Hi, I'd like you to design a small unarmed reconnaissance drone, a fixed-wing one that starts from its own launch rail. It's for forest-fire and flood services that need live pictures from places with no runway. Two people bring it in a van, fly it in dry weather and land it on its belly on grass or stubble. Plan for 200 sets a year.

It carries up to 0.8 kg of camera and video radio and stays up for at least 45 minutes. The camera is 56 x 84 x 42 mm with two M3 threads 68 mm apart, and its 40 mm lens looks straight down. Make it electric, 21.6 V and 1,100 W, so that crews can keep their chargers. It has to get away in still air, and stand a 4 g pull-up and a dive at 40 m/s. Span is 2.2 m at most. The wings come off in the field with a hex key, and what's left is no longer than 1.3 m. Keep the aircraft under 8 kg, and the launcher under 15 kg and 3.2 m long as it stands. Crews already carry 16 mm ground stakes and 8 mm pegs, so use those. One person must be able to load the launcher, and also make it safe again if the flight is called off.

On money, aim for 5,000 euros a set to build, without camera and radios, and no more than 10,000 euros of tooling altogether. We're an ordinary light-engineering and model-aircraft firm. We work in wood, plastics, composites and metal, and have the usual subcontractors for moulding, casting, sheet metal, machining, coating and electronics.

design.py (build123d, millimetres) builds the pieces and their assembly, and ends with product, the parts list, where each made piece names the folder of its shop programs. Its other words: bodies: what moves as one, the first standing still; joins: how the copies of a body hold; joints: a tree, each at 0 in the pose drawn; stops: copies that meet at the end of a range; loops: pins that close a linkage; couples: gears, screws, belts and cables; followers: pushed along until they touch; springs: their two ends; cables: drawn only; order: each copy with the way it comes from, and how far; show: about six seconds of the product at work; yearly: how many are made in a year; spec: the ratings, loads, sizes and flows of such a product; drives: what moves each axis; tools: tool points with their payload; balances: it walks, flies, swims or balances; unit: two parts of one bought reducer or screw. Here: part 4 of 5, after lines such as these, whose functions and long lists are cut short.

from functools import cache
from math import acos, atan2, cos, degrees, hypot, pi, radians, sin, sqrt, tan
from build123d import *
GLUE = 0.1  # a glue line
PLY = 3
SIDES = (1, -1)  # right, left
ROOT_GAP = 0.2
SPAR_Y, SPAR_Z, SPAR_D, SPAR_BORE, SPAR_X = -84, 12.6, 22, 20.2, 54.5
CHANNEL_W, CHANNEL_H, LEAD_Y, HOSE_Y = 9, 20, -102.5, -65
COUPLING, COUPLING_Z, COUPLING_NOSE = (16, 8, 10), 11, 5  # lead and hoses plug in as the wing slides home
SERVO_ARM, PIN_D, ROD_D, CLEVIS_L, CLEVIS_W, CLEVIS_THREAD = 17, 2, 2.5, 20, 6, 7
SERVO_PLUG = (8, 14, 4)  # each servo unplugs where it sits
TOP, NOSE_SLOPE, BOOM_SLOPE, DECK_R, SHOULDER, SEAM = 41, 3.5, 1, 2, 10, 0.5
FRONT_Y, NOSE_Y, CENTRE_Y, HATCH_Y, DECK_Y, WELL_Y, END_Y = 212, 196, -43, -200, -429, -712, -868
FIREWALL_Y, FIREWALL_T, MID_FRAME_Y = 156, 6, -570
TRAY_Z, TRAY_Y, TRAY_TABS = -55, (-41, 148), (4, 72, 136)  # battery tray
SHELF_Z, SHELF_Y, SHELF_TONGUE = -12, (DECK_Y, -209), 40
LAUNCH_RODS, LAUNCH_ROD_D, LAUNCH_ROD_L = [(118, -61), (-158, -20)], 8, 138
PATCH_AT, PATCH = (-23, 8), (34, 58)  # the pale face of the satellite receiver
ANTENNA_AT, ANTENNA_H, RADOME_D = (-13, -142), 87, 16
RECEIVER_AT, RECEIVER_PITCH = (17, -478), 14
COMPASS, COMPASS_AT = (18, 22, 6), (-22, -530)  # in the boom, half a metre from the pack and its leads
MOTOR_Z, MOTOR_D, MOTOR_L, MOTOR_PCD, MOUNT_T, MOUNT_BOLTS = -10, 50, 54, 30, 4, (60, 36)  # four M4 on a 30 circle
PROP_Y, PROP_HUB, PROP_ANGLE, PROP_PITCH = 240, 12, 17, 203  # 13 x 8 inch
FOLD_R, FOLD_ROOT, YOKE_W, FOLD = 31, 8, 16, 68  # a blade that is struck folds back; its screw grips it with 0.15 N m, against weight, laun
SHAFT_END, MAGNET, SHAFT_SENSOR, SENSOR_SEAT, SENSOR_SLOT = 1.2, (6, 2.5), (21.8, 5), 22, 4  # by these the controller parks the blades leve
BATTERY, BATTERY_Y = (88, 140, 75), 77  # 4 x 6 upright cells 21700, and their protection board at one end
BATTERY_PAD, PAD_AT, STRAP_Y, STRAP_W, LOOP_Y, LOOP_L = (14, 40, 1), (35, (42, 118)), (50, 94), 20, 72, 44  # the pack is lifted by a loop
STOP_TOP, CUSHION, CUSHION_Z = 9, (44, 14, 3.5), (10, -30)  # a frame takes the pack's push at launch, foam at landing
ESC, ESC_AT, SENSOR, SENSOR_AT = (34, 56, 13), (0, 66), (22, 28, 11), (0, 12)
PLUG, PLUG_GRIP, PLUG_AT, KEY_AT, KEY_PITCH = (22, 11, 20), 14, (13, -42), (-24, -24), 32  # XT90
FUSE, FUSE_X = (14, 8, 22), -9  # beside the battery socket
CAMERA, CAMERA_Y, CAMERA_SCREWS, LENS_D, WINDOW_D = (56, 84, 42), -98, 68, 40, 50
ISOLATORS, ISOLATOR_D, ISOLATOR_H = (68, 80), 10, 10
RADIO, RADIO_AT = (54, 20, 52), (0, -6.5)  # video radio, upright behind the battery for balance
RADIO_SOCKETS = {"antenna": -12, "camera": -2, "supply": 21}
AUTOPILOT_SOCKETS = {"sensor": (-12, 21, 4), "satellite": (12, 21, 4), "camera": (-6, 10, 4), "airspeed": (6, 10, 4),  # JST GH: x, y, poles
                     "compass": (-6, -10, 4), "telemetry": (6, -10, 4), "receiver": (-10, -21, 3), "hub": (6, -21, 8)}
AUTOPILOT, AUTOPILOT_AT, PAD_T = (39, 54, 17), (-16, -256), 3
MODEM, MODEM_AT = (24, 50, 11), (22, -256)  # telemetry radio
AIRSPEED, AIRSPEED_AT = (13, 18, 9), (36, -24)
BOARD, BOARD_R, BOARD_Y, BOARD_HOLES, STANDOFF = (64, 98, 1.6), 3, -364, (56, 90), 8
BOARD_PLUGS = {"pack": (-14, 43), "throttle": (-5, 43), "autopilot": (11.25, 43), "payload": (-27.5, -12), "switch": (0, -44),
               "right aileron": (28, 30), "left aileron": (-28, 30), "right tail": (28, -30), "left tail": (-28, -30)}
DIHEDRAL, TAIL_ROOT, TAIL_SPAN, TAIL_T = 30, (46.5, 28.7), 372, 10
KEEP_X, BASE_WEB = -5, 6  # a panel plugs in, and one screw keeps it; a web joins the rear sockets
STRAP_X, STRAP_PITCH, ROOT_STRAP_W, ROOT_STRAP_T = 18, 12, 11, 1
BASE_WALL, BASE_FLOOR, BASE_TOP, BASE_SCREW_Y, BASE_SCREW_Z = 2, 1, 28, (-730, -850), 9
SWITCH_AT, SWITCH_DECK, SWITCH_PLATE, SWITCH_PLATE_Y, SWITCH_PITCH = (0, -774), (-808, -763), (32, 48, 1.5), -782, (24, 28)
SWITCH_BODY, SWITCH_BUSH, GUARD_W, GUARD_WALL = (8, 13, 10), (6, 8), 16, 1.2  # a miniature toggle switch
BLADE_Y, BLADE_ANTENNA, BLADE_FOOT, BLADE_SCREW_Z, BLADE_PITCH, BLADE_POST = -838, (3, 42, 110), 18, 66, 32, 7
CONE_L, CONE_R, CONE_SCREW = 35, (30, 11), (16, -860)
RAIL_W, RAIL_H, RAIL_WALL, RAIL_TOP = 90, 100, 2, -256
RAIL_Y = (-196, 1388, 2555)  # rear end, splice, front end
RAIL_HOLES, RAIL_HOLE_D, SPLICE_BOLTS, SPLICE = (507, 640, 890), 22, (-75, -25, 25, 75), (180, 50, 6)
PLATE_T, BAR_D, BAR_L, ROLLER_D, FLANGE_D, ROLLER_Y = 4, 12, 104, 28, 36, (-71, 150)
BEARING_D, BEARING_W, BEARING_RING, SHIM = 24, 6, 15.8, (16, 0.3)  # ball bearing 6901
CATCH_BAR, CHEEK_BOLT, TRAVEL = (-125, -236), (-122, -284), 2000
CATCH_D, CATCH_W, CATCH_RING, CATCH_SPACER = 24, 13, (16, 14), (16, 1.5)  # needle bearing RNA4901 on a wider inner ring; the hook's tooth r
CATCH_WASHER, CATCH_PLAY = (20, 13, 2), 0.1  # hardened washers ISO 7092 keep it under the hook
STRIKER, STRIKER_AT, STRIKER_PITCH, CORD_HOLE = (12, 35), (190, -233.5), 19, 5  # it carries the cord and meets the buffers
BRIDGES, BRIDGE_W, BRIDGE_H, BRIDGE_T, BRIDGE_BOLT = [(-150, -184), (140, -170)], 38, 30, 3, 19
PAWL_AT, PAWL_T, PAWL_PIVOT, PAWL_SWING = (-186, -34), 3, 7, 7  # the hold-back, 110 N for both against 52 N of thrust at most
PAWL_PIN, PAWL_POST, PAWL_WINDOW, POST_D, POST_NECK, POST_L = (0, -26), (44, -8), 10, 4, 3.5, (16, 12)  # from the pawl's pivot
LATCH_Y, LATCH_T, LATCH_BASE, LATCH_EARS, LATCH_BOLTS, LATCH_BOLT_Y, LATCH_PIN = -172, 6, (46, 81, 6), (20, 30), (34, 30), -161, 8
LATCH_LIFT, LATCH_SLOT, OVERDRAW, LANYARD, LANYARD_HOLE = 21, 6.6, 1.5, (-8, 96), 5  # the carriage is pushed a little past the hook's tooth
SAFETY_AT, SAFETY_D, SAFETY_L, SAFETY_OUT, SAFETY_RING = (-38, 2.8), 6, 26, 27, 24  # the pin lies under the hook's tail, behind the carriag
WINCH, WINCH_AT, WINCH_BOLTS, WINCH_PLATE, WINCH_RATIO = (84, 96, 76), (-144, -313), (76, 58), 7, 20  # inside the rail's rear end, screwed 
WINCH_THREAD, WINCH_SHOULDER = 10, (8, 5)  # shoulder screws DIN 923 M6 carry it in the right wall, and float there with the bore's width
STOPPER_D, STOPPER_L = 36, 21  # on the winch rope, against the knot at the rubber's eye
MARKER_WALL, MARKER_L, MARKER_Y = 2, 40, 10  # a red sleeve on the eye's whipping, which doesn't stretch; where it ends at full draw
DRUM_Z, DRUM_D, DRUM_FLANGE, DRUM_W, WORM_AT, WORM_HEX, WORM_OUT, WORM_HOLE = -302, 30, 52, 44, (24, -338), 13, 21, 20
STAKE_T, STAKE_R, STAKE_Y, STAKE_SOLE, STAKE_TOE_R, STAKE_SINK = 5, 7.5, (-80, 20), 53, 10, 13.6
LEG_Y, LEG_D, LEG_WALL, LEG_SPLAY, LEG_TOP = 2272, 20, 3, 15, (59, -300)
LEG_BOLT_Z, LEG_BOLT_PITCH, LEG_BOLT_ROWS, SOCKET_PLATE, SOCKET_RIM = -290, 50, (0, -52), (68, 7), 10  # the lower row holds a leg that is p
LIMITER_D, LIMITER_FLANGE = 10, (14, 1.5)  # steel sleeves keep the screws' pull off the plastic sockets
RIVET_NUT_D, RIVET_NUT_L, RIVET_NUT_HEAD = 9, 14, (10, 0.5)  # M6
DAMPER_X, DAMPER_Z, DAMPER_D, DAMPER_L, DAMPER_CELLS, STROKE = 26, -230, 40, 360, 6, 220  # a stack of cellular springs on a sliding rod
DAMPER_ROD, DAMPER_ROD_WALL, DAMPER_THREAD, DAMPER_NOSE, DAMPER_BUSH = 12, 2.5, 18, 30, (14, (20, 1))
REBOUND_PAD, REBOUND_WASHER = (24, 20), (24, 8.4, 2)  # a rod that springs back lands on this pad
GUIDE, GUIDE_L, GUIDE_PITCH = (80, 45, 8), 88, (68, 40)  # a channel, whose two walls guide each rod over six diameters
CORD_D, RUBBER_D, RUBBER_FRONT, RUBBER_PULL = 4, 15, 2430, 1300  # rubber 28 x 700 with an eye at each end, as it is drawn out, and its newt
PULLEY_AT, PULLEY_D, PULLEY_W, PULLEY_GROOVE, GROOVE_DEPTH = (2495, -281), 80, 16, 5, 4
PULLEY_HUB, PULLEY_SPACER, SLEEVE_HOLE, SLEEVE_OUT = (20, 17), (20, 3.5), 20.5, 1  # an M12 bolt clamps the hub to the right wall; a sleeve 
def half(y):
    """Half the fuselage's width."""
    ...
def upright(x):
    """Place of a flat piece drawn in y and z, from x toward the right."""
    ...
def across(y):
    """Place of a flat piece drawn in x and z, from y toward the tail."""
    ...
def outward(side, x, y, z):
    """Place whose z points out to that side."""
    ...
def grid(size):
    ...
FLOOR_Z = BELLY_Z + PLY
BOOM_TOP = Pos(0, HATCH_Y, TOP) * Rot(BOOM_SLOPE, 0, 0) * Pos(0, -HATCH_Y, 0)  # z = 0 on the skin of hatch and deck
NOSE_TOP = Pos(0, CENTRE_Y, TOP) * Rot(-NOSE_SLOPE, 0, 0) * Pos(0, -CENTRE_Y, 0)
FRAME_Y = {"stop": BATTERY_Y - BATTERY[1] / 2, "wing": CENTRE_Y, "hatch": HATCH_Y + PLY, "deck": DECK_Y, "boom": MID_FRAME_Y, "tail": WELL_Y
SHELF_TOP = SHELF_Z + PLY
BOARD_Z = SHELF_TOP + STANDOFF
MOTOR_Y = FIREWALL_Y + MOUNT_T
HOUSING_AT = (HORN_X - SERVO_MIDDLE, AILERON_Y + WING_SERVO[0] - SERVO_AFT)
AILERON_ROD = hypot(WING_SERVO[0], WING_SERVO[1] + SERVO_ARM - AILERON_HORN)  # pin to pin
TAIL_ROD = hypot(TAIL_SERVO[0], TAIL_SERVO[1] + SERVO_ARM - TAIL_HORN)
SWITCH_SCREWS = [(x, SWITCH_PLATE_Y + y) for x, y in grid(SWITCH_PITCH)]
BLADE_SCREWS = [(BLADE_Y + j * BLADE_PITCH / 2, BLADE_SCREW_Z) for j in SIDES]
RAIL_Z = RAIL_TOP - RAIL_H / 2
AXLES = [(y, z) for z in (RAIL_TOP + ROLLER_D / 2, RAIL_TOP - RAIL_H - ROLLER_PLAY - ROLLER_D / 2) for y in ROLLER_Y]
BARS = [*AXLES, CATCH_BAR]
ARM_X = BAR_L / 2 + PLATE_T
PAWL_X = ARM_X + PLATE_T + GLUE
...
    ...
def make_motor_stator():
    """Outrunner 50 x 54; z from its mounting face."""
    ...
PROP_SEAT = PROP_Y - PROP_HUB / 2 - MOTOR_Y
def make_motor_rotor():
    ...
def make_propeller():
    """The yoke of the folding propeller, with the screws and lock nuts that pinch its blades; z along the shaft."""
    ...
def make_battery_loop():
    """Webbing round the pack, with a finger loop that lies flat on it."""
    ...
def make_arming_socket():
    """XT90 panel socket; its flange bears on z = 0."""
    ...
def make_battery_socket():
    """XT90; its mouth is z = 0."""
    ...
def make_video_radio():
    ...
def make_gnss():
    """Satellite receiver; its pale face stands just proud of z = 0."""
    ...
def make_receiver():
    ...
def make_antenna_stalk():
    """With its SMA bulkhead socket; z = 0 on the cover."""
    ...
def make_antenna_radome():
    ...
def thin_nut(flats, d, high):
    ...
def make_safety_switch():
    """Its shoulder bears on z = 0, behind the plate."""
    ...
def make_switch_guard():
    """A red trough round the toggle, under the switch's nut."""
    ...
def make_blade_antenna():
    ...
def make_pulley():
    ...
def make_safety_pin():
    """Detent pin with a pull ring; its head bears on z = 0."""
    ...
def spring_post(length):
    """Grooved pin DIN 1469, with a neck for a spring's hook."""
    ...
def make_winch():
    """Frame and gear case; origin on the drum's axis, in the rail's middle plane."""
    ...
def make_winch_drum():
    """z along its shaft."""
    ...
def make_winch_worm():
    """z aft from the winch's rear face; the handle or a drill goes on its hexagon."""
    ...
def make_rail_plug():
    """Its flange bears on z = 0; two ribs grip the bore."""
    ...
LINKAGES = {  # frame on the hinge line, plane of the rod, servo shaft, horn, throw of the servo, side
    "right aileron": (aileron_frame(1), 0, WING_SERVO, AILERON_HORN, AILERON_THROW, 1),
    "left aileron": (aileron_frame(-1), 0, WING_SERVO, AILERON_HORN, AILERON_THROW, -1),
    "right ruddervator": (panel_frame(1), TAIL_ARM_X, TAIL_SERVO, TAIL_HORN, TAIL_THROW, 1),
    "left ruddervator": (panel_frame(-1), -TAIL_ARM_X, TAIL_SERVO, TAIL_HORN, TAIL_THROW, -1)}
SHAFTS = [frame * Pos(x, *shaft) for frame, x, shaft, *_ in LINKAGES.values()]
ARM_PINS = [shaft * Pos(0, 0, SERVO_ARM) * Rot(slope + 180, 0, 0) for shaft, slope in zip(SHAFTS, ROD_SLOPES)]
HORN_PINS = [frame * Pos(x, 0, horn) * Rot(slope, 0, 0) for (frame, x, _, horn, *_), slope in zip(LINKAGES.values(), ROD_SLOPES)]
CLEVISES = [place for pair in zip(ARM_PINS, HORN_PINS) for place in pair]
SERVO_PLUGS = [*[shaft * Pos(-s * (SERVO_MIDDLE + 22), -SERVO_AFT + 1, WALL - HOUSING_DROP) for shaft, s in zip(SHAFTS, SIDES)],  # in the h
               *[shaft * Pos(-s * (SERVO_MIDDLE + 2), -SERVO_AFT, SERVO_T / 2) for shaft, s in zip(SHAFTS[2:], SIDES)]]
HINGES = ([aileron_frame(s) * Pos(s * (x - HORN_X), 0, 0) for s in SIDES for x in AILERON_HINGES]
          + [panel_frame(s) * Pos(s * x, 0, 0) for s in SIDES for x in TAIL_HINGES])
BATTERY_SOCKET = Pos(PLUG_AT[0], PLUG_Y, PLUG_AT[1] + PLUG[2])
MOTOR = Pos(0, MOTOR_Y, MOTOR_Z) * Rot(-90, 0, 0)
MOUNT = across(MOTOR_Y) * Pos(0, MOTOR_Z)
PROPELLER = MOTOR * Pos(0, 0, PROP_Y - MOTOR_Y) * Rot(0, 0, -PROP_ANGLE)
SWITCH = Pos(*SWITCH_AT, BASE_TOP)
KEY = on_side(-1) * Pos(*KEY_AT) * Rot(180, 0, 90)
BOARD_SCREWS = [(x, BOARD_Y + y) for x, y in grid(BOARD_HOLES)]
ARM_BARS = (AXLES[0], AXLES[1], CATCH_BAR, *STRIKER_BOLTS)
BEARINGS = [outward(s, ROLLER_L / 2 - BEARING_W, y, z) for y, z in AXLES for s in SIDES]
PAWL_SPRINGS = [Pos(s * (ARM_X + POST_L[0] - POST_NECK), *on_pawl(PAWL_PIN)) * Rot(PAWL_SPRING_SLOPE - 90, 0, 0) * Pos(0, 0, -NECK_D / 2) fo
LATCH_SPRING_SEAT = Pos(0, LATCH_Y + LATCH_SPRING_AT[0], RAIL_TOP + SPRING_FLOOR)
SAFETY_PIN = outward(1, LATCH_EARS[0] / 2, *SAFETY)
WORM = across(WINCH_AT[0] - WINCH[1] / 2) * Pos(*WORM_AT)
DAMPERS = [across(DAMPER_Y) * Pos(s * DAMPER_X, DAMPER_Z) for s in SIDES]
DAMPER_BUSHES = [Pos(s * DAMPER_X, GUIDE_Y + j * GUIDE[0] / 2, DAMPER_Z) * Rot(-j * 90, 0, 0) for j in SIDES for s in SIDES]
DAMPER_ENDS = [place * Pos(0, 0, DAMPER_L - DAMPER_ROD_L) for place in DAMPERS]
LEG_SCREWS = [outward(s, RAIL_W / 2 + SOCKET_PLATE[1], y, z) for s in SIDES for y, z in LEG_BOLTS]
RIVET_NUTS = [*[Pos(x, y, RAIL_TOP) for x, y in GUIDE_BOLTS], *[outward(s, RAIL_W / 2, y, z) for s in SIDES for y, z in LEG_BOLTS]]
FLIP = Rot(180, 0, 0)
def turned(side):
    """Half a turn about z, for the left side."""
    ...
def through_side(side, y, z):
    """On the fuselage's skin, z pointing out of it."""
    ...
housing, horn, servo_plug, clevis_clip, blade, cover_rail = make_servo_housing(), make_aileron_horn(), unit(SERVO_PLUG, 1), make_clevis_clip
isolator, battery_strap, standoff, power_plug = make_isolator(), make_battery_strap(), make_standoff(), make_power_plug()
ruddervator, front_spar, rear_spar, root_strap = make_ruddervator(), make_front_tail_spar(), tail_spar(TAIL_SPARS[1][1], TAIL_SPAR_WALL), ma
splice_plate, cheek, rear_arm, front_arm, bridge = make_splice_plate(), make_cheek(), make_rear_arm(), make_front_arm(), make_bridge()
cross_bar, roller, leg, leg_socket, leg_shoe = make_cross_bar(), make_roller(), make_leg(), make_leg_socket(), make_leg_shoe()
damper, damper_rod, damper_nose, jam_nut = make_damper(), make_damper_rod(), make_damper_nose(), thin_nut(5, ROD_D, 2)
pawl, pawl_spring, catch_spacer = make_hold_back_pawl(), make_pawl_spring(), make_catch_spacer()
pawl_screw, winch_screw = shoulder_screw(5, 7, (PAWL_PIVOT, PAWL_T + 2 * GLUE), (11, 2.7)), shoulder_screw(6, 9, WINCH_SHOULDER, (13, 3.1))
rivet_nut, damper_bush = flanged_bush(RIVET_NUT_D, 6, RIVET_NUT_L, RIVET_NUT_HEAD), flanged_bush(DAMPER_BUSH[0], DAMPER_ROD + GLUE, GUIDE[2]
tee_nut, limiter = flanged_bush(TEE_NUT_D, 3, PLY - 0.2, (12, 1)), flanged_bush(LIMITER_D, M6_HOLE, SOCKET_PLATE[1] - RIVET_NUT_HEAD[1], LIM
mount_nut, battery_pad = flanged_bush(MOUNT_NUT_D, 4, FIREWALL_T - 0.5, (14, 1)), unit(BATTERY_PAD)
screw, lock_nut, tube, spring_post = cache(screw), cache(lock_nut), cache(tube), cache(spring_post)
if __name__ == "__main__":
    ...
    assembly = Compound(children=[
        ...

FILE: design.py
        STAND * MOUNT * make_motor_mount(),  # Motor mount-1
        STAND * MOTOR * make_motor_stator(),  # Motor stator-1
        STAND * MOTOR * make_motor_rotor(),  # Motor rotor-1
        STAND * MOTOR * Pos(0, 0, -SHAFT_END - MAGNET[1]) * tube(MAGNET[0], 0, MAGNET[1]),  # Shaft magnet-1
        STAND * MOTOR * Pos(0, 0, -MOUNT_T - FIREWALL_T) * tube(SHAFT_SENSOR[0], 0, SHAFT_SENSOR[1], 0.5),  # Shaft sensor-1
        *[STAND * MOUNT * Pos(x, y, MOUNT_T - 0.12) * screw("countersunk", 4, 10) for x, y in MOTOR_SCREWS],  # Motor screw
        *[STAND * MOTOR * Pos(x, y) * screw("cap", 4, 10) for x, y in grid(MOUNT_BOLTS)],  # Mount screw
        *[STAND * MOUNT * Pos(x, y, MOUNT_T + FIREWALL_T) * mount_nut for x, y in grid(MOUNT_BOLTS)],  # Mount nut
        STAND * PROPELLER * make_propeller(),  # Propeller-1
        *[STAND * PROPELLER * turned(s) * blade for s in SIDES],  # Propeller blade
        STAND * MOTOR * Pos(0, 0, PROP_SEAT + PROP_HUB) * tube(16, 8.4, 1.6),  # Propeller washer-1
        STAND * MOTOR * Pos(0, 0, PROP_SEAT + PROP_HUB + 1.6) * lock_nut(8),  # Propeller nut-1
        *[STAND * Pos(s * PAD_AT[0], y, TRAY_Z + PLY) * battery_pad for y in PAD_AT[1] for s in SIDES],  # Battery pad
        STAND * Pos(0, BATTERY_Y, TRAY_Z + PLY + BATTERY_PAD[2]) * unit(BATTERY, 6),  # Battery-1
        STAND * Pos(0, LOOP_Y, TRAY_Z + PLY + BATTERY_PAD[2]) * make_battery_loop(),  # Battery loop-1
        *[STAND * Pos(0, y, TRAY_Z + PLY) * battery_strap for y in STRAP_Y],  # Battery strap
        *[STAND * across(FIREWALL_Y - FIREWALL_T) * Pos(0, z) * unit(CUSHION) for z in CUSHION_Z],  # Battery cushion
        STAND * BATTERY_SOCKET * make_battery_socket(),  # Battery socket-1
        STAND * BATTERY_SOCKET * power_plug,  # Battery plug-1
        STAND * Pos(FUSE_X, FRAME_Y["wing"] + FUSE[1] / 2, PLUG_AT[1]) * unit(FUSE, 1),  # Avionics fuse-1
        STAND * KEY * make_arming_socket(),  # Arming socket-1
        STAND * KEY * Pos(0, 0, 2) * power_plug,  # Arming key-1
        *[STAND * KEY * Pos(s * KEY_PITCH / 2, 0, 2) * screw("button", 3, 10) for s in SIDES],  # Socket screw
        *[STAND * KEY * Pos(s * KEY_PITCH / 2, 0, -PLY) * FLIP * lock_nut(3) for s in SIDES],  # Socket nut
        STAND * Pos(*SENSOR_AT, FLOOR_Z) * unit(SENSOR, 2, [(-SENSOR[0] / 2, 0, 7, 3, socket_width(4), 4)]),  # Current sensor-1
        STAND * Pos(*ESC_AT, FLOOR_Z) * unit(ESC, 3),  # Speed controller-1
        STAND * Pos(*AIRSPEED_AT, TRAY_Z + PLY) * unit(AIRSPEED, 1, [(-3, 0, 10, 5, socket_width(4), 2)]),  # Airspeed sensor-1
        STAND * NOSE_TOP * Pos(*PATCH_AT) * make_gnss(),  # Satellite receiver-1
        STAND * Pos(*RADIO_AT, TRAY_Z + PLY) * make_video_radio(),  # Video radio-1
        STAND * Pos(*AUTOPILOT_AT, SHELF_TOP) * unit((AUTOPILOT[0] - 4, AUTOPILOT[1] - 4, PAD_T)),  # Damping pad-1
        STAND * Pos(*AUTOPILOT_AT, SHELF_TOP + PAD_T) * make_autopilot(),  # Autopilot-1
        STAND * Pos(*MODEM_AT, SHELF_TOP) * unit(MODEM, 2, [(0, -MODEM[1] / 2 - 2, 6, 7, 4, 7), (0, 18, MODEM[2], 9, 4, 3)]),  # Telemetry radio-1
        STAND * Pos(0, BOARD_Y, BOARD_Z) * make_hub_board(),  # Hub board-1
        *[STAND * Pos(x, y, SHELF_TOP) * standoff for x, y in BOARD_SCREWS],  # Stand-off
        *[STAND * Pos(x, y, BOARD_Z + BOARD[2]) * screw("button", 3, 6) for x, y in BOARD_SCREWS],  # Board screw
        *[STAND * Pos(x, y, SHELF_Z) * FLIP * lock_nut(3) for x, y in BOARD_SCREWS],  # Board nut
        STAND * BOOM_TOP * Pos(*RECEIVER_AT, -PLY - 10) * make_receiver(),  # Receiver-1
        *[STAND * BOOM_TOP * Pos(x, y) * screw("button", 3, 8) for x, y in RECEIVER_SCREWS],  # Receiver screw
        STAND * BOOM_TOP * Pos(*COMPASS_AT, -PLY - COMPASS[2]) * unit(COMPASS, 2, [(0, COMPASS[1] / 2, 2.5, socket_width(4), 4, 4)]),  # Compass-1
        STAND * Pos(*ANTENNA_AT, TOP) * make_antenna_stalk(),  # Antenna stalk-1
        STAND * Pos(*ANTENNA_AT, TOP + ANTENNA_H) * make_antenna_radome(),  # Antenna radome-1
        STAND * Pos(*ANTENNA_AT, TOP - PLY - 2) * thin_nut(8, 6.35, 2),  # Antenna nut-1
        STAND * make_tail_base(),  # Tail base-1
        STAND * make_tail_cone(),  # Tail cone-1
        *[STAND * through_side(s, y, BASE_SCREW_Z) * screw("tapping", 2.9, 9.5) for y in BASE_SCREW_Y for s in SIDES],  # Base screw
        *[STAND * Pos(s * CONE_SCREW[0], CONE_SCREW[1], BASE_TOP) * screw("tapping", 2.9, 9.5) for s in SIDES],  # Cone screw
        STAND * panel_frame(1) * make_right_tail_panel(),  # Right tail panel-1
        STAND * panel_frame(-1) * make_left_tail_panel(),  # Left tail panel-1
        *[STAND * panel_frame(s) * Rot(0, 90 - s * 90, 0) * ruddervator for s in SIDES],  # Ruddervator
        STAND * panel_frame(1) * make_right_tail_horn(),  # Right tail horn-1
        STAND * panel_frame(-1) * make_left_tail_horn(),  # Left tail horn-1
        *[STAND * panel_frame(s) * Pos(0, SPAR_PLACES[0], -1) * turned(s) * front_spar for s in SIDES],  # Front tail spar
        *[STAND * panel_frame(s) * Pos(0, SPAR_PLACES[1], -1) * turned(s) * rear_spar for s in SIDES],  # Rear tail spar
        *[STAND * panel_frame(s) * Pos(s * STRAP_X, SPAR_PLACES[0], TAIL_T / 2) * root_strap for s in SIDES],  # Root strap
        *[STAND * panel_frame(s) * Pos(s * x, y, TAIL_T / 2 + ROOT_STRAP_T) * screw("tapping", 2.2, 9.5) for s in SIDES for x, y in STRAP_SCREWS],  # Strap screw
        *[STAND * panel_frame(s) * Pos(s * KEEP_X, SPAR_PLACES[0], TAIL_T / 2) * screw("tapping", 2.2, 9.5) for s in SIDES],  # Panel screw
        STAND * Pos(0, SWITCH_PLATE_Y, BASE_TOP) * make_switch_plate(),  # Switch plate-1
        *[STAND * Pos(x, y, BASE_TOP + SWITCH_PLATE[2]) * screw("tapping", 2.2, 6.5) for x, y in SWITCH_SCREWS],  # Plate screw
        STAND * SWITCH * make_safety_switch(),  # Safety switch-1
        STAND * SWITCH * Pos(0, 0, SWITCH_PLATE[2]) * make_switch_guard(),  # Switch guard-1
        STAND * SWITCH * Pos(0, 0, SWITCH_PLATE[2] + GUARD_WALL) * thin_nut(8, SWITCH_BUSH[0], 2),  # Switch nut-1
        STAND * Pos(0, BLADE_Y, BLADE_FOOT) * make_blade_antenna(),  # Blade antenna-1
        *[STAND * outward(1, BLADE_ANTENNA[0] / 2, y, z) * screw("tapping", 2.2, 9.5) for y, z in BLADE_SCREWS],  # Blade screw
        STAND * make_rear_rail(),  # Rear rail-1
        STAND * make_front_rail(),  # Front rail-1
        *[STAND * upright(s * (RAIL_W / 2 - RAIL_WALL - SPLICE[2] / 2) - SPLICE[2] / 2) * Pos(RAIL_Y[1], RAIL_Z) * splice_plate for s in SIDES],  # Splice plate
        *[STAND * outward(s, RAIL_W / 2, RAIL_Y[1] + y, RAIL_Z) * screw("button", 6, 10) for s in SIDES for y in SPLICE_BOLTS],  # Splice screw
        STAND * make_foot(),  # Foot-1
        STAND * Pos(0, WINCH_AT[0], DRUM_Z) * make_winch(),  # Winch-1
        STAND * outward(1, 0, WINCH_AT[0], DRUM_Z) * make_winch_drum(),  # Winch drum-1
        STAND * WORM * make_winch_worm(),  # Winch worm-1
        *[STAND * outward(1, WINCH_X + WINCH[0] / 2, y, z) * winch_screw for y, z in WINCH_SCREWS],  # Winch screw
        STAND * across(DRAW_STOP_Y) * make_draw_stop(),  # Draw stop-1
        *[STAND * across(DRAW_STOP_Y) * Pos(x, z) * FLIP * screw("button", 3, 12) for x, z in DRAW_STOP_SCREWS],  # Stop screw
        STAND * across(RUBBER_Y[0]) * Pos(0, RUBBER_Z) * tube(STOPPER_D, CORD_D + 2 * GLUE, STOPPER_L, 3),  # Rope stopper-1
        STAND * across(MARKER_Y) * Pos(0, RUBBER_Z) * tube(RUBBER_D + 2 * MARKER_WALL, RUBBER_D, MARKER_L),  # Draw marker-1
        Pos(0, 0, 0) * make_stake_bracket(),  # Stake bracket-1
        *[STAND * outward(-1, RAIL_W / 2 + STAKE_T - 0.08, y, z) * screw("countersunk", 6, 16) for y, z in WINCH_SCREWS],  # Bracket screw
        STAND * Pos(0, LATCH_BASE_Y, RAIL_TOP) * make_latch_bracket(),  # Latch bracket-1
        *[STAND * Pos(x, y, RAIL_TOP + LATCH_BASE[2]) * screw("cap", 6, 16) for x, y in LATCH_SCREWS],  # Latch screw
        STAND * upright(-LATCH_T / 2) * Pos(LATCH_Y, CATCH_BAR[1]) * make_latch_hook(),  # Latch hook-1
        STAND * LATCH_SPRING_SEAT * make_latch_spring(),  # Latch spring-1
        STAND * outward(1, -LATCH_EARS[0] / 2, LATCH_Y, CATCH_BAR[1]) * tube(LATCH_PIN, 0, LATCH_EARS[0], 0.8),  # Latch pin-1
        STAND * SAFETY_PIN * make_safety_pin(),  # Safety pin-1
        *[STAND * upright(s * (ARM_X - PLATE_T / 2) - PLATE_T / 2) * cheek for s in SIDES],  # Cheek
        *[STAND * upright(s * (ARM_X + PLATE_T / 2) - PLATE_T / 2) * rear_arm for s in SIDES],  # Rear arm
        *[STAND * upright(s * (ARM_X + PLATE_T / 2) - PLATE_T / 2) * front_arm for s in SIDES],  # Front arm
        *[STAND * outward(s, ARM_X + PLATE_T, *CHEEK_BOLT) * screw("button", 6, 8) for s in SIDES],  # Cheek screw
        *[STAND * upright(s * (PAWL_X + PAWL_T / 2) - PAWL_T / 2) * Pos(*PAWL_AT) * pawl for s in SIDES],  # Hold-back pawl
        *[STAND * outward(s, ARM_X + PLATE_T, *PAWL_AT) * pawl_screw for s in SIDES],  # Pawl screw
        *[STAND * outward(s, ARM_X, *on_pawl(PAWL_POST)) * spring_post(POST_L[0]) for s in SIDES],  # Spring post
        *[STAND * outward(s, PAWL_X, *on_pawl(PAWL_PIN)) * spring_post(POST_L[1]) for s in SIDES],  # Pawl pin
        *[STAND * place * pawl_spring for place in PAWL_SPRINGS],  # Pawl spring
        *[STAND * Pos(0, y, z) * bridge for y, z in BRIDGES],  # Bridge
        *[STAND * outward(s, ARM_X + PLATE_T, *bridge_bolt(k)) * screw("cap", 6, 16) for s in SIDES for k in (0, 1)],  # Bridge screw
        *[STAND * outward(s, ARM_X - BRIDGE_T, *bridge_bolt(k)) * FLIP * lock_nut(6) for s in SIDES for k in (0, 1)],  # Bridge nut
        *[STAND * outward(1, -BAR_L / 2, y, z) * cross_bar for y, z in BARS],  # Cross bar
        *[STAND * outward(1, 0, y, z) * roller for y, z in AXLES],  # Roller
        *[STAND * place * tube(BEARING_D, BEARING_RING + 0.6, BEARING_W, 0.3) for place in BEARINGS],  # Outer ring
        *[STAND * place * tube(BEARING_RING, BAR_D, BEARING_W) for place in BEARINGS],  # Inner ring
        *[STAND * place * Pos(0, 0, BEARING_W) * tube(SHIM[0], BAR_D + GLUE, SHIM[1]) for place in BEARINGS],  # Shim
        STAND * outward(1, -CATCH_W / 2, *CATCH_BAR) * tube(CATCH_D, CATCH_RING[0] + 0.1, CATCH_W, 0.3),  # Catch roller-1
        STAND * outward(1, -CATCH_RING[1] / 2, *CATCH_BAR) * tube(CATCH_RING[0], BAR_D, CATCH_RING[1]),  # Catch ring-1
        *[STAND * outward(s, CATCH_RING[1] / 2, *CATCH_BAR) * tube(*CATCH_WASHER) for s in SIDES],  # Catch washer
        *[STAND * outward(s, CATCH_RING[1] / 2 + CATCH_WASHER[2], *CATCH_BAR) * catch_spacer for s in SIDES],  # Catch spacer
        STAND * Pos(0, *STRIKER_AT) * make_striker(),  # Striker-1
        *[STAND * outward(s, ARM_X + PLATE_T, y, z) * screw("cap", 6, 20) for s in SIDES for y, z in ARM_BARS],  # Arm screw
        *[STAND * outward(s, ARM_X, y, z) * screw("cap", 6, 16) for s in SIDES for y, z in AXLES[2:]],  # Axle screw
        STAND * Pos(0, GUIDE_Y, GUIDE_Z) * make_damper_channel(),  # Damper channel-1
        *[STAND * place * damper_bush for place in DAMPER_BUSHES],  # Damper bush
        *[STAND * place * damper for place in DAMPERS],  # Damper
        *[STAND * place * damper_rod for place in DAMPER_ENDS],  # Damper rod
        *[STAND * place * Pos(0, 0, DAMPER_L) * damper_nose for place in DAMPERS],  # Damper nose
        *[STAND * place * tube(REBOUND_PAD[0], DAMPER_ROD - 0.2, REBOUND_PAD[1], 1) for place in DAMPER_ENDS],  # Damper pad
        *[STAND * place * FLIP * tube(*REBOUND_WASHER) for place in DAMPER_ENDS],  # Damper washer
        *[STAND * place * FLIP * Pos(0, 0, REBOUND_WASHER[2]) * screw("button", 8, 16) for place in DAMPER_ENDS],  # Damper screw
        *[STAND * Pos(x, y, GUIDE_Z + GUIDE[2]) * screw("button", 6, 20) for x, y in GUIDE_BOLTS],  # Channel screw
        *[STAND * place * rivet_nut for place in RIVET_NUTS],  # Rivet nut
        *[STAND * Pos(0, LEG_Y, LEG_BOLT_Z) * turned(s) * upright(RAIL_W / 2) * leg_socket for s in SIDES],  # Leg socket
        *[STAND * place * limiter for place in LEG_SCREWS],  # Limiter
        *[STAND * place * Pos(0, 0, LIMITER_FLANGE[1]) * screw("cap", 6, 20) for place in LEG_SCREWS],  # Leg screw
        *[STAND * leg_frame(s) * leg for s in SIDES],  # Leg
        *[shoe_frame(s) * leg_shoe for s in SIDES],  # Leg shoe
        STAND * outward(1, 0, *PULLEY_AT) * make_pulley(),  # Pulley-1
        STAND * outward(1, -PULLEY_HUB[1] / 2, *PULLEY_AT) * tube(PULLEY_HUB[0], 12.05, PULLEY_HUB[1]),  # Pulley hub-1
        STAND * upright(0) * Pos(*PULLEY_AT) * make_cord_keeper(),  # Cord keeper-1
        STAND * outward(1, PULLEY_HUB[1] / 2, *PULLEY_AT) * make_pulley_spacer(),  # Pulley spacer-1
        STAND * outward(-1, PULLEY_HUB[1] / 2, *PULLEY_AT) * make_pulley_sleeve(),  # Pulley sleeve-1
        STAND * outward(1, RAIL_W / 2, *PULLEY_AT) * screw("cap", 12, 110),  # Pulley bolt-1
        STAND * outward(-1, RAIL_W / 2 + SLEEVE_OUT, *PULLEY_AT) * lock_nut(12),  # Pulley nut-1
        STAND * Pos(0, RAIL_Y[2], RAIL_Z) * Rot(-90, 0, 0) * make_rail_plug(),  # Rail plug-1
    ])


# The product

def at(x, y, z, frame=Pos()):
    """A point of the aircraft's frame, or of a frame in it, as it stands over the ground."""
    return [round(v, 3) for v in (STAND * frame * Pos(x, y, z)).position]


def way(x, y, z, frame=Pos()):
    return [round(v, 6) for v in (STAND * frame * Pos(x, y, z)).position - (STAND * frame).position]


def copies(name, *numbers):
    return [f"{name}-{k}" for k in numbers]


def every(name, count):
    return copies(name, *range(1, count + 1))


def made(name, material, finish):
    return {name: {"folder": name.lower().replace(" ", "_").replace("-", "_"), "material": material, "finish": finish}}


def bought(name, finish, grams, material, threads=()):
    part = {"bought": name, "finish": finish, "grams": grams, "material": material}
    if threads:
        part["threads"] = [{"male": male, "d": d, "pitch": pitch, "from": list(a), "to": list(b)} for male, d, pitch, a, b in threads]
    return part


def put(names, direction=None, travel=40, frame=Pos()):
    step = {"put": [names] if isinstance(names, str) else names}
    return {**step, "from": way(*direction, frame), "travel": travel} if direction else step


def put_by(names, *moves):
    return {"put": [names] if isinstance(names, str) else names, "path": [way(*move) for move in moves]}


def group(name, *steps):
    return {"group": name, "steps": list(steps)}


def lead_through(d, colours, *points, body="airframe"):
    """One core of diameter d for each colour, side by side through points of the aircraft's frame."""
    spots = [Vector(p) for p in points]
    runs = [(b - a).normalized() for a, b in zip(spots, spots[1:])]
    headings = [(a + b).normalized() for a, b in zip([runs[0], *runs], [*runs, runs[-1]])]
    bodies = body if isinstance(body, list) else [body] * len(points)
    count, aside, cores = len(colours), Plane(spots[0], z_dir=headings[0]).x_dir, [[] for _ in colours]
    radius = 0.51 * d / sin(pi / count) if count > 1 else 0
    for name, spot, heading in zip(bodies, spots, headings):
        aside = (aside - heading * aside.dot(heading)).normalized()
        for k, core in enumerate(cores):
            a = 2 * pi * k / count
            core.append([name, at(*(spot + (aside * cos(a) + heading.cross(aside) * sin(a)) * radius)), way(*heading)])
    return [{"d": d, "finish": colour, "through": core} for colour, core in zip(colours, cores)]


def into(x, y, z, dx, dy, rise=10):
    """The last points of a lead that bends down into an upright socket, coming from dx, dy."""
    return (x + dx, y + dy, z + rise + 1), (x + dx / 4, y + dy / 4, z + 0.75 * rise), (x, y, z + 1), (x, y, z)


def to_board(name, dx=0, dy=10):
    x, y = BOARD_PLUGS[name]
    *bend, _ = into(x, BOARD_Y + y, BOARD_Z + BOARD[2] + 10, dx, dy)
    return *bend, (x, BOARD_Y + y, BOARD_Z + BOARD[2])


def to_autopilot(name):
    """Leads to the inner rows pass over those to the outer."""
    x, y, _ = AUTOPILOT_SOCKETS[name]
    return into(AUTOPILOT_AT[0] + x, AUTOPILOT_AT[1] + y, SHELF_TOP + PAD_T + AUTOPILOT[2] + 1.5, 0, 8 if y > 0 else -8, 7 if abs(y) > 15 else 13)


def parted(cores, *tails):
    """The cores of a lead part, and each runs on through its own points."""
    return [{**core, "through": core["through"] + lead_through(core["d"], [core["finish"]], *points)[0]["through"]} for core, points in zip(cores, tails)]


def from_plug(k, side, *points):
    """Points in the frame of a servo's plug, x outboard."""
    return [(SERVO_PLUGS[k] * Pos(side * x, y, z)).position for x, y, z in points]


def to_radio(name, dx=0):
    return into(RADIO_AT[0] + RADIO_SOCKETS[name], RADIO_AT[1] + 2, TRAY_Z + PLY + RADIO[2] + 2, dx, -8, 6)


def over_joiners(x):
    """The way of the signal leads through the centre section."""
    return (x, CENTRE_Y - 1.5, 22), (x, SPAR_Y, 26), (x, -150, 22), (x, HATCH_Y + 1.5, 16.5)


def under_shelf(s):
    """The way of the power leads from the hub board to the camera's side, apart from the signal leads."""
    return (s * 28, -306, 6), (s * 28, -300, -10), (s * 27, -284, -18), (s * 27, -240, -25), (s * 29, HATCH_Y + 1.5, -32), (s * 36, -150, -38)


def wing_leads(s, name):
    """From the servo to its plug, from there to the wing's plug, and from the socket to the hub board."""
    root, end = half(LEAD_Y), SERVO_PLUG[1] / 2
    return [*lead_through(1.3, SERVO_CORES, *from_plug(s < 0, s, (6.5, -13.5, 5), (3, -14, 4), (0, -11.5, 2.5), (0, -end, 2))),
            *lead_through(1.3, SERVO_CORES, *from_plug(s < 0, s, (0, end, 2), (0, 11, 1.5), (-1, 15.5, -2.5)), (s * (HOUSING_AT[0] - 36), LEAD_Y, 7), (s * 660, LEAD_Y, 7),
                          (s * 100, LEAD_Y, COUPLING_Z), (s * (root + ROOT_GAP + COUPLING[2]), LEAD_Y, COUPLING_Z)),
            *lead_through(1.3, SERVO_CORES, (s * (root - COUPLING[2]), LEAD_Y, COUPLING_Z), (s * 37, LEAD_Y - 0.5, COUPLING_Z - 0.5), (s * 32, -111, 5), (s * 31, -150, -3), (s * 31, HATCH_Y + 1.5, -4),
                          (s * 39, -224, 0), (s * 39.5, -285, 8), *to_board(name, s * 5))]


def along_boom(x, z):
    return (x, DECK_Y, z + 2), (x, MID_FRAME_Y, z - 2), (x, WELL_Y + 14, z), (x, WELL_Y - 4, z)


def tail_lead(s, name):
    """From the hub board to the servo's plug, and from there to the servo."""
    k, end = 2 + (s < 0), SERVO_PLUG[1] / 2
    return [*lead_through(1.3, SERVO_CORES, *to_board(name, -s * 4, -10)[::-1], *along_boom(s * 9, 16), *from_plug(k, s, (0, end + 5, 2), (0, end, 2))),
            *lead_through(1.3, SERVO_CORES, *from_plug(k, s, (0, -end, 2), (-1, -11, 2.5), (-5, -13, 3), (-8.5, -10.5, 2.5), (-9, -8, 0)))]


GREY, PALE, OLIVE, BLACK = "#8b8f91 paint", "#b9b6a8 paint", "#5b5642 paint", "#1b1b22 paint"

UP, DOWN, AHEAD, AFT, RIGHT, LEFT = (0, 0, 1), (0, 0, -1), (0, 1, 0), (0, -1, 0), (1, 0, 0), (-1, 0, 0)
NAMED = (("Right", 1, 1), ("Left", -1, 2))  # name, side, number of its copies
MOTOR_NAME = "brushless outrunner motor 50 x 54, 500 rpm/V, 22 V 1100 W, two ball bearings"
SERVO_NAME = "thin wing servo 30 x 10 x 33, 6 V 12 W, 1.0 N m, steel gears, two ball bearings, with arm"
PULLEY_NAME, CATCH_NAME = "ball-bearing sheave 80 x 16, bore 12, 5 kN", "needle bearing RNA4901, 16 x 24 x 13, on inner ring 12 x 16 x 14"
WINCH_NAME = "rope winch 2 kN with self-locking worm gearbox 20:1, hexagon drive 13 with slip clutch set to 1.6 kN, for building into a post"
PROPELLER_NAME = "folding propeller 13 x 8 in, with its yoke and friction hinges"
HINGE_NAME, ANTENNA_NAME = "pinned nylon hinge 14 x 23", "stalk antenna 5.8 GHz with SMA bulkhead"
LEAVES = dict(zip(LINKAGES, ((1, 2, 3, 4), (5, 6, 7, 8), (9, 10, 11), (12, 13, 14))))
SURFACES = dict(zip(LINKAGES, (("Right aileron-1", "Aileron horn-1"), ("Left aileron-1", "Aileron horn-2"), ("Ruddervator-1", "Right tail horn-1"), ("Ruddervator-2", "Left tail horn-1"))))
CARRIERS = dict(zip(LINKAGES, ("Right wing-1", "Left wing-1", "Right tail panel-1", "Left tail panel-1")))
PUSHRODS = [*every("Aileron rod", 2), *every("Tail rod", 2)]

pieces = {}
for material, finish, names in (
        ("foam", GREY, ["Right wing", "Left wing", "Right tail panel", "Left tail panel"]),  # rigid structural foam, 150 kg/m3
        ("cedar", GREY, ["Right aileron", "Left aileron", "Ruddervator"]),
        ("spruce", GREY, ["Front tail spar"]),
        ("spruce", "spruce", ["Lower stringer", "Upper stringer", "Cover rail"]),
        ("plywood", GREY, ["Root rib", "Wing skin", "Right upper skin", "Left upper skin", "Right side", "Left side", "Floor", "Joiner cover", "Centre cover", "Hatch", "Boom deck"]),
        ("plywood", "plywood", ["Doubler", "Firewall", "Stop frame", "Wing frame", "Hatch frame", "Deck frame", "Boom frame", "Tail frame", "Battery tray", "Camera hatch", "Camera tray", "Shelf"]),
        ("PA12", GREY, ["Right tip", "Left tip", "Nose cover", "Nose cap", "Scoop", "Tail base", "Right tail horn", "Left tail horn"]),
        ("PA12", "#55585c plastic", ["Tail cone", "Root block", "Servo housing", "Joiner saddle"]),
        ("ABS", "#55585c plastic", ["Nut block"]),
        ("PA12", "black plastic", ["Chin bumper", "Leg shoe", "Cord keeper"]),
        ("ABS", "black plastic", ["Leg socket"]),
        ("phenolic laminate", "#8b8f91 plastic", ["Aileron horn"]),
        ("stainless steel 304", "stainless steel", ["Aileron rod", "Tail rod", "Hold-back pawl", "Latch spring", "Pawl spring"]),
        ("HDPE", "black plastic", ["Skid"]),
        ("acrylic", "clear", ["Camera window"]),
        ("PET", "#e4e4e4 plastic", ["Right servo cover"]),
        ("PET", "#929698 plastic", ["Left servo cover"]),
        ("PET", "#55585c plastic", ["Cover patch"]),
        ("acetal (POM)", "black plastic", ["Roller"]),
        ("aluminium 6061-T6", "aluminium", ["Wing tie", "Joiner clamp", "Launch rod", "Motor mount", "Root strap", "Switch plate", "Splice plate", "Latch bracket",
                                            "Damper channel", "Damper rod", "Striker", "Catch spacer", "Pulley spacer", "Pulley sleeve", "Draw stop"]),
        ("aluminium 7075-T6", "aluminium", ["Cross bar"]),
        ("aluminium 6061-T6", OLIVE, ["Rear rail", "Front rail", "Cheek"]),
        ("aluminium 6061-T6", PALE, ["Rear arm", "Front arm"]),
        ("aluminium 5052-H32", PALE, ["Bridge"]),
        ("aluminium 6061-T6", BLACK, ["Leg"]),
        ("aluminium 5052-H32", BLACK, ["Foot", "Stake bracket"]),
        ("wear steel 450 HB", "blackened steel", ["Latch hook"])):
    for name in names:
        pieces.update(made(name, material, finish))
for name, length in (("Aileron rod", AILERON_ROD), ("Tail rod", TAIL_ROD)):
    end = round(length - 2 * (CLEVIS_L - CLEVIS_THREAD + 1))
    pieces[name]["threads"] = [{"male": True, "d": ROD_D, "pitch": 0.45, "from": [0, 0, z], "to": [0, 0, z + way_ * 12]} for z, way_ in ((0, 1), (end, -1))]
pieces.update({
    "Wing spar": bought("telescoping carbon tube 22 x 20.2 x 933", "black plastic", 87, "carbon fibre"),
    "Main joiner": bought("carbon tube 20 x 16 x 600", "black plastic", 105, "carbon fibre"),
    "Wing socket": bought("three-pole blind-mate socket 6 A", "black plastic", 1.5, "PA6"),
    "Wing plug": bought("three-pole blind-mate plug 6 A", "black plastic", 2, "PA6"),
    "Hose socket": bought("twin blind-mate air socket with O-rings", "black plastic", 1.5, "acetal"),
    "Hose plug": bought("twin blind-mate air plug", "black plastic", 2, "acetal"),
    "Rear sleeve": bought("carbon tube 12 x 11 x 150", "black plastic", 4.2, "carbon fibre"),
    "Rear joiner": bought("carbon tube 10 x 8 x 380", "black plastic", 17, "carbon fibre"),
    "Rear tail spar": bought("square carbon tube 8 x 8 x 1, 361 long", "black plastic", 15.5, "carbon fibre"),
    "Pitot tube": bought("pitot-static tube 4.5 x 102", "brass", 7, "brass"),
    "Pitot tape": bought("adhesive cloth tape 65 wide", "#77787b fabric", 1, "fabric"),
    "Servo case": bought(SERVO_NAME, "black plastic", 27, "aluminium"),
    "Servo output": bought(SERVO_NAME, "#2a2a2e plastic", 3, "aluminium"),
    "Servo plug": bought("three-pole in-line plug and socket 4 A", "black plastic", 1.2, "PA6"),
    "Clevis": bought("clevis M2.5", "blackened steel", 1.6, "steel", [(False, ROD_D, 0.45, (0, CLEVIS_L, 0), (0, CLEVIS_L - CLEVIS_THREAD - 1, 0))]),
    "Clevis pin": bought("headed pin 2 x 6 with groove 1.5", "stainless steel", 0.25, "stainless steel"),
    "Fixed hinge leaf": bought(HINGE_NAME, "#8b8f91 plastic", 0.3, "PA6"),
    "Moving hinge leaf": bought(HINGE_NAME, "#8b8f91 plastic", 0.2, "PA6"),
    "Motor stator": bought(MOTOR_NAME, "copper", 205, "steel", [(False, 4, 0.7, (x, y, 0), (x, y, 8)) for x, y in MOTOR_SCREWS]),
    "Motor rotor": bought(MOTOR_NAME, BLACK, 145, "aluminium", [(True, 8, 1.25, (0, 0, PROP_SEAT + 26), (0, 0, PROP_SEAT + 10))]),
    "Shaft magnet": bought("neodymium magnet 6 x 2.5, magnetised across", "nickel", 0.5, "steel"),
    "Shaft sensor": bought("magnetic shaft angle sensor 22 x 5, potted, I2C, 5 V 0.05 W", "black plastic", 3, "FR4"),
    "Propeller": bought(PROPELLER_NAME, "black plastic", 24, "aluminium"),
    "Propeller blade": bought(PROPELLER_NAME, "black plastic", 11, "PA6-GF30"),
    "Battery": bought("lithium-ion battery pack 6S4P 21.6 V 18 Ah 60 A, 80 A burst, with protection and thermistor", "#2456a6 plastic", 1800, "PVC"),
    "Battery pad": bought("adhesive non-slip pad 14 x 40 x 1", "black rubber", 0.6, "rubber"),
    "Battery strap": bought("hook-and-loop strap 20 x 450 with buckle", "black fabric", 7, "fabric"),
    "Battery loop": bought("adhesive webbing sling 20 wide with finger loop", "black fabric", 5, "fabric"),
    "Battery cushion": bought("adhesive foam pad 44 x 14 x 3.5", "dark grey rubber", 0.2, "foam"),
    "Battery socket": bought("XT90 socket 90 A", "yellow plastic", 7, "PA6"),
    "Battery plug": bought("XT90 anti-spark plug 90 A", "yellow plastic", 8, "PA6"),
    "Arming socket": bought("XT90 panel socket 90 A", "yellow plastic", 10, "PA6"),
    "Arming key": bought("XT90 anti-spark arming plug, the switch of the drive, 90 A", "red plastic", 9, "PA6"),
    "Avionics fuse": bought("in-line holder with mini blade fuse 32 V 10 A", "black plastic", 5, "PA6"),
    "Current sensor": bought("current and voltage sensor 30 V 90 A", "black plastic", 14, "FR4"),
    "Speed controller": bought("brushless speed controller 26 V 60 A, 80 A burst, with propeller parking by a shaft sensor", "#b02a26 plastic", 60, "aluminium"),
    "Airspeed sensor": bought("airspeed sensor 5 V 0.02 W", "#2d6b3a plastic", 4, "FR4"),
    "Satellite receiver": bought("GNSS receiver 5 V 0.3 W", "#e4e4e4 plastic", 30, "ABS"),
    "Compass": bought("three-axis compass sensor, I2C, 5 V 0.05 W", "black plastic", 3, "FR4"),
    "Autopilot": bought("autopilot with two inertial sensors and barometer 5 V 2 W", "#2a2a2e plastic", 42, "aluminium"),
    "Damping pad": bought("adhesive damping pad 35 x 50 x 3", "dark grey rubber", 2, "foam"),
    "Telemetry radio": bought("telemetry radio 5 V 2 W", "#3b4a63 plastic", 24, "aluminium"),
    "Video radio": bought("video and relay radio 12 to 26 V 10 W", "aluminium", 140, "aluminium"),
    "Receiver": bought("control receiver 5 V 0.3 W", "black plastic", 8, "ABS", [(False, 3, 0.5, (s * RECEIVER_PITCH / 2, 0, 10), (s * RECEIVER_PITCH / 2, 0, 4)) for s in SIDES]),
    "Camera": bought("survey camera with lens, trigger and serial port, 12 to 26 V 5 W", "black plastic", 420, "aluminium", [(False, 3, 0.5, (0, j * CAMERA_SCREWS / 2, 0), (0, j * CAMERA_SCREWS / 2, 7)) for j in SIDES]),
    "Isolator": bought("rubber bobbin mount 10 x 10, M3", "black rubber", 2, "rubber", [(False, 3, 0.5, (0, 0, 0), (0, 0, 4.6)), (False, 3, 0.5, (0, 0, ISOLATOR_H), (0, 0, ISOLATOR_H - 4.6))]),
    "Antenna stalk": bought(ANTENNA_NAME, "black plastic", 8, "brass", [(True, 6.35, 0.706, (0, 0, -11), (0, 0, 0))]),  # SMA, 1/4-36
    "Antenna radome": bought(ANTENNA_NAME, "#4fae8b plastic", 2, "ABS"),
    "Antenna nut": bought("SMA nut 1/4-36", "brass", 0.4, "brass", [(False, 6.35, 0.706, (0, 0, 0), (0, 0, 2))]),
    "Blade antenna": bought("flat antenna 868 MHz 42 x 110 with MMCX socket", "#14141e plastic", 14, "ABS"),
    "Safety switch": bought("miniature locking toggle switch, 6 mm bush, solder lugs, 30 V 3 A", "nickel", 4, "PA6", [(True, SWITCH_BUSH[0], 0.75, (0, 0, SWITCH_BUSH[1]), (0, 0, 0))]),
    "Switch guard": bought("finger guard for a miniature toggle switch", "#d8404c plastic", 3, "PA6"),
    "Switch nut": bought("panel nut M6 x 0.75", "nickel", 0.4, "brass", [(False, SWITCH_BUSH[0], 0.75, (0, 0, 0), (0, 0, 2))]),
    **{name: bought("bond-on tee nut M3", "zinc steel", 0.9, "steel", [(False, 3, 0.5, (0, 0, 0.2 - PLY), (0, 0, 1))]) for name in ("Skid nut", "Cap nut")},
    "Mount nut": bought("bond-on tee nut M4", "zinc steel", 1.6, "steel", [(False, 4, 0.7, (0, 0, 0.5 - FIREWALL_T), (0, 0, 1))]),
    "Stand-off": bought("hex stand-off M3 x 8, male and female", "nickel", 1.6, "brass", [(True, 3, 0.5, (0, 0, -8), (0, 0, 0)), (False, 3, 0.5, (0, 0, STANDOFF), (0, 0, STANDOFF - 6))]),
    "Limiter": bought("headed compression limiter for M6", "zinc steel", 3.8, "steel"),
    "Rail plug": bought("ribbed end plug for 100 x 90 tube", "black plastic", 32, "LDPE"),
    "Rivet nut": bought("thin-head rivet nut M6, grip 0.5 to 3", "zinc steel", 3.5, "steel", [(False, 6, 1, (0, 0, RIVET_NUT_HEAD[1]), (0, 0, -RIVET_NUT_L))]),
    "Winch": bought(WINCH_NAME, "zinc steel", 620, "steel", [
        *[(False, 6, 1, *[(WINCH_X + s * (WINCH[0] / 2 - depth), y - WINCH_AT[0], z - DRUM_Z) for depth in (0, WINCH_PLATE)]) for s in SIDES for y, z in WINCH_SCREWS],
        *[(False, 3, 0.5, *[(x, WINCH[1] / 2 - depth, z - DRUM_Z) for depth in (0, WINCH_THREAD)]) for x, z in DRAW_STOP_SCREWS]]),
    "Winch screw": bought("shoulder screw DIN 923 M6 x 5", "stainless steel", 7, "stainless steel", [(True, 6, 1, (0, 0, -9), (0, 0, 0))]),
    "Winch drum": bought(WINCH_NAME, "zinc steel", 230, "steel"),
    "Winch worm": bought(WINCH_NAME, "blackened steel", 70, "steel"),
    "Rope stopper": bought("winch rope stopper 36 x 21 for 4 mm rope, 3 kN", "black plastic", 22, "PA6"),
    "Draw marker": bought("adhesive-lined heat-shrink sleeve, 40 long", "red plastic", 4, "LDPE"),
    "Catch roller": bought(CATCH_NAME, "steel", 19, "bearing steel 100Cr6"),
    "Catch ring": bought(CATCH_NAME, "steel", 9.7, "bearing steel 100Cr6"),
    "Catch washer": bought("hardened washer 13 x 20 x 2, 300 HV", "steel", 2.8, "steel"),
    "Shim": bought("shim ring 12 x 16 x 0.3", "steel", 0.2, "steel"),
    "Pawl screw": bought("shoulder screw DIN 923 M5 x 3", "stainless steel", 3.6, "stainless steel", [(True, 5, 0.8, (0, 0, -7), (0, 0, 0))]),
    "Spring post": bought("grooved pin with neck DIN 1469 4 x 16", "zinc steel", 1.5, "steel"),
    "Pawl pin": bought("grooved pin with neck DIN 1469 4 x 12", "zinc steel", 1.1, "steel"),
    "Damper": bought("six cellular polyurethane springs 40 x 60, bore 12.5, 110 J each", "#c9b27a rubber", 200, "foam"),
    "Damper nose": bought("rubber stop buffer 40 x 30, M8 stud", "black rubber", 62, "rubber", [(True, 8, 1.25, (0, 0, -14), (0, 0, 0))]),
    "Damper pad": bought("cellular polyurethane spring 24 x 20, bore 11.8, 10 J", "#c9b27a rubber", 3.5, "foam"),
    "Damper washer": bought("large washer 8.4 x 24 x 2", "zinc steel", 6.2, "steel"),
    "Damper bush": bought("flanged plain bearing 12 x 14 x 9", "#3a3a3e plastic", 0.8, "PA6"),
    "Pulley": bought(PULLEY_NAME, "black plastic", 85, "PA6-GF30"),
    "Pulley hub": bought(PULLEY_NAME, "stainless steel", 25, "steel"),
    "Safety pin": bought("detent pin 6 x 20 with pull ring", "stainless steel", 11, "stainless steel"),
    **made("Hub board", "FR4", "green plastic")})
for standard, names in (  # screws that go into metal without a lock nut carry a nylon locking patch
        ("ISO7380 M3x6", ["Tray screw", "Board screw"]), ("ISO7380 M3x8", ["Camera screw", "Receiver screw"]), ("ISO7380 M3x10", ["Hatch screw", "Socket screw"]),
        ("ISO7380 M3x12", ["Stop screw"]), ("ISO7380 M3x35", ["Cap screw"]), ("ISO7380 M3x20", ["Nose screw"]), ("ISO4762 M4x10", ["Mount screw"]), ("ISO7380 M5x40", ["Clamp screw"]),
        ("ISO7380 M6x8", ["Cheek screw"]), ("ISO7380 M6x10", ["Splice screw"]), ("ISO7380 M6x20", ["Channel screw"]), ("ISO7380 M8x16", ["Damper screw"]), ("ISO10642 M6x16", ["Bracket screw"]),
        ("ISO10642 M3x10", ["Skid screw"]), ("ISO10642 M3x8", ["Skid bolt"]), ("ISO10642 M4x10", ["Motor screw"]), ("ISO4762 M4x16", ["Wing screw"]),
        ("ISO4762 M6x16", ["Latch screw", "Bridge screw", "Axle screw"]), ("ISO4762 M6x20", ["Arm screw", "Leg screw"]), ("ISO4762 M12x110", ["Pulley bolt"]),
        ("TAPPING 2.2x6.5", ["Servo screw", "Plate screw"]), ("TAPPING 2.2x9.5", ["Strap screw", "Panel screw", "Cover screw", "Blade screw"]), ("TAPPING 2.2x13", ["Rail screw"]),
        ("TAPPING 2.9x9.5", ["Block screw", "Base screw", "Cone screw"]),
        ("ISO4032 M2.5", ["Jam nut"]), ("ISO10511 M3", ["Socket nut", "Board nut"]), ("ISO7040 M6", ["Bridge nut"]), ("ISO7040 M8", ["Propeller nut"]), ("ISO7040 M12", ["Pulley nut"]),
        ("ISO7089 M5", ["Clamp washer"]), ("ISO7089 M8", ["Propeller washer"]),
        ("DIN6799 1.5", ["Clevis clip"]), ("ISO2338 8x20", ["Latch pin"]), ("BEARING 6901", ["Outer ring", "Inner ring"]), ("INSERT M3x6", ["Insert"])):
    pieces.update({name: {"bought": standard} for name in names})

CARRIAGE = [*every("Cheek", 2), *every("Rear arm", 2), *every("Front arm", 2), *every("Bridge", 2), *every("Bridge screw", 4), *every("Bridge nut", 4), *every("Cheek screw", 2),
            *every("Cross bar", 5), "Striker-1", *every("Arm screw", 10), *every("Axle screw", 4), *every("Inner ring", 8), *every("Shim", 8), "Catch ring-1", *every("Catch washer", 2), *every("Catch spacer", 2),
            *every("Pawl screw", 2), *every("Spring post", 2), *every("Pawl spring", 2)]
bodies = {"launcher": ["Rear rail-1"], "safety pin": ["Safety pin-1"], "latch": ["Latch hook-1"], "pulley": ["Pulley-1"], "winch drum": ["Winch drum-1"], "winch worm": ["Winch worm-1"],
          "carriage": CARRIAGE, "catch roller": ["Catch roller-1"], **{f"roller {k}": [f"Roller-{k}", *copies("Outer ring", 2 * k - 1, 2 * k)] for k in (1, 2, 3, 4)},
          **{f"hold-back {k}": [f"Hold-back pawl-{k}", f"Pawl pin-{k}"] for k in (1, 2)},
          **{f"damper {k}": [f"Damper {piece}-{k}" for piece in ("rod", "nose", "pad", "washer", "screw")] for k in (1, 2)},
          "airframe": [], "propeller": ["Motor rotor-1", "Shaft magnet-1", "Propeller-1", "Propeller washer-1", "Propeller nut-1"], **{f"blade {k}": [f"Propeller blade-{k}"] for k in (1, 2)}}
joints = [
    {"name": "safety pin", "type": "slide", "on": "launcher", "moves": "safety pin", "at": at(0, *SAFETY), "axis": way(*RIGHT), "range": [0, SAFETY_OUT], "comes_out": True},
    {"name": "latch", "type": "hinge", "on": "launcher", "moves": "latch", "at": at(0, LATCH_Y, CATCH_BAR[1]), "axis": way(*RIGHT), "range": [0, LATCH_LIFT], "after": {"safety pin": SAFETY_OUT}},
    {"name": "pulley", "type": "hinge", "on": "launcher", "moves": "pulley", "at": at(0, *PULLEY_AT), "axis": way(*RIGHT)},
    {"name": "winch", "type": "hinge", "on": "launcher", "moves": "winch worm", "at": at(0, 0, -20, WORM), "axis": way(*AHEAD), "holds_by": ["Winch-1", "Winch worm-1"]},
    {"name": "winch drum", "type": "hinge", "on": "launcher", "moves": "winch drum", "at": at(0, WINCH_AT[0], DRUM_Z), "axis": way(*LEFT)},
    {"name": "launch", "type": "slide", "on": "launcher", "moves": "carriage", "at": at(0, 0, RAIL_Z), "axis": way(*AHEAD), "range": [0, TRAVEL],
     "after": {"safety pin": SAFETY_OUT, "latch": LATCH_LIFT}, "holds_by": "load"},  # 0 is where the hand leaves it; the load is the rubber, which pulls it onto the hook, then up the rail
    {"name": "catch roller", "type": "hinge", "on": "carriage", "moves": "catch roller", "at": at(0, *CATCH_BAR), "axis": way(*RIGHT)},
    *[{"name": f"roller {k}", "type": "hinge", "on": "carriage", "moves": f"roller {k}", "at": at(0, y, z), "axis": way(*RIGHT)} for k, (y, z) in enumerate(AXLES, 1)],
    *[{"name": f"hold-back {k}", "type": "hinge", "on": "carriage", "moves": f"hold-back {k}", "at": at(side * PAWL_X, *PAWL_AT), "axis": way(*LEFT), "range": [0, PAWL_SWING]} for _, side, k in NAMED],
    *[{"name": f"damper {k}", "type": "slide", "on": "launcher", "moves": f"damper {k}", "at": at(0, 0, 0, place), "axis": way(*AHEAD), "range": [0, STROKE]} for k, place in enumerate(DAMPERS, 1)],
    # The pawls keep the aircraft in the forks against its thrust; it runs over them as the buffers begin to stop the carriage
    {"name": "fly off", "type": "slide", "on": "carriage", "moves": "airframe", "at": at(0, *LAUNCH_RODS[1]), "axis": way(*AHEAD), "range": [0, 600], "comes_out": True,
     "holds_by": ["Hold-back pawl-1", "Launch rod-2"]},
    {"name": "propeller", "type": "hinge", "on": "airframe", "moves": "propeller", "at": at(0, MOTOR_Y + MOTOR_L / 2, MOTOR_Z), "axis": way(*AHEAD)},
    # The blades stay out by their hinges' friction, and land parked level; if the parking fails, the ground folds the lower one back toward the chin
    *[{"name": f"blade {k}", "type": "hinge", "on": "propeller", "moves": f"blade {k}", "at": at(side * FOLD_R, 0, 0, PROPELLER), "axis": way(0, side, 0, PROPELLER), "range": [0, FOLD],
       "after": {"propeller": PROP_ANGLE + side * 90}, "holds_by": ["Propeller-1", f"Propeller blade-{k}"]} for _, side, k in NAMED]]
drives = [{"joint": "propeller", "by": ["Motor stator-1", "Motor rotor-1"], "rated": 0.9, "peak": 1.3, "speed": 54000, "brake": False}]
loops, joins, linking = [], [], {}
for k, (name, (frame, x, _, _, throw, side)) in enumerate(LINKAGES.items(), 1):
    ends, axis = (2 * k - 1, 2 * k), way(*RIGHT, frame)
    bodies.update({f"{name} arm": [f"Servo output-{k}"], f"{name} rod": [PUSHRODS[k - 1], *copies("Clevis", *ends), *[f"{piece}-{n}" for piece in ("Clevis pin", "Clevis clip", "Jam nut") for n in ends]],
                   name: [*SURFACES[name], *copies("Moving hinge leaf", *LEAVES[name])]})
    joints += [{"name": f"{name} servo", "type": "hinge", "on": "airframe", "moves": f"{name} arm", "at": at(-side * 6, 0, 0, SHAFTS[k - 1]), "axis": axis, "range": [-throw, throw]},
               {"name": f"{name} rod", "type": "hinge", "on": f"{name} arm", "moves": f"{name} rod", "at": at(0, 0, 0, ARM_PINS[k - 1]), "axis": axis},
               {"name": name, "type": "hinge", "on": "airframe", "moves": name, "at": at(0, 0, 0, HINGES[LEAVES[name][1] - 1]), "axis": axis}]
    loops.append({"between": [f"{name} rod", name], "at": at(0, 0, 0, HORN_PINS[k - 1]), "axis": axis})
    drives.append({"joint": f"{name} servo", "by": [f"Servo case-{k}", f"Servo output-{k}"], "rated": 0.4, "peak": 1.0, "speed": 400, "brake": False})
    joins += [[*SURFACES[name], "glue"], *[[f"Clevis clip-{n}", f"Clevis pin-{n}", "snap"] for n in ends],
              *[[f"{leaf} hinge leaf-{n}", piece, "glue"] for n in LEAVES[name] for leaf, piece in (("Fixed", CARRIERS[name]), ("Moving", SURFACES[name][0]))]]
    leaves = [f"{leaf} hinge leaf-{n}" for n in LEAVES[name] for leaf in ("Fixed", "Moving")]
    linking[name] = {
        "servo": [put([f"Servo case-{k}", f"Servo output-{k}"], UP, 40, frame), put([*copies("Servo screw", *ends), f"Servo plug-{k}"], UP, 30, frame)],
        "surface": [group(name, put(SURFACES[name][0]), put(SURFACES[name][1], UP if k < 3 else (-side, 0, 0), 50, frame),
                          *[put(leaves[n:n + 2], AHEAD, 20) for n in range(0, len(leaves), 2)]), put(f"@{name}", AFT, 70)],
        "rod": [group(f"{name} rod", put(PUSHRODS[k - 1]), *[put(f"{piece}-{n}", AFT, 12, CLEVISES[n - 1]) for n in ends for piece in ("Jam nut", "Clevis")]),
                put_by(f"@{name} rod", (0, 0, 14, frame), (0, 0, 90)), put(copies("Clevis pin", *ends), (side, 0, 0), 10, frame), *[put(f"Clevis clip-{n}", UP, 6, CLEVISES[n - 1]) for n in ends]]}

glued = {"Floor-1": ["Right side-1", "Left side-1", *every("Doubler", 2), *every("Lower stringer", 2), "Wing frame-1", *every("Skid nut", 6)],
         "Boom deck-1": ["Right side-1", "Left side-1", *every("Upper stringer", 2), "Scoop-1"], "Shelf-1": [*every("Doubler", 2), "Deck frame-1"],
         "Camera hatch-1": ["Camera window-1"], "Wing frame-1": ["Battery socket-1"], "Hatch frame-1": copies("Nut block", 5, 6), "Stop frame-1": ["Battery tray-1"],
         "Firewall-1": [*every("Mount nut", 4), *every("Cap nut", 2), "Shaft sensor-1"], "Motor rotor-1": ["Shaft magnet-1"],
         "Nose cover-1": ["Satellite receiver-1"], "Pitot tube-1": ["Right wing-1"], "Hose socket-1": ["Right side-1"], "Hose plug-1": ["Root rib-1"]}
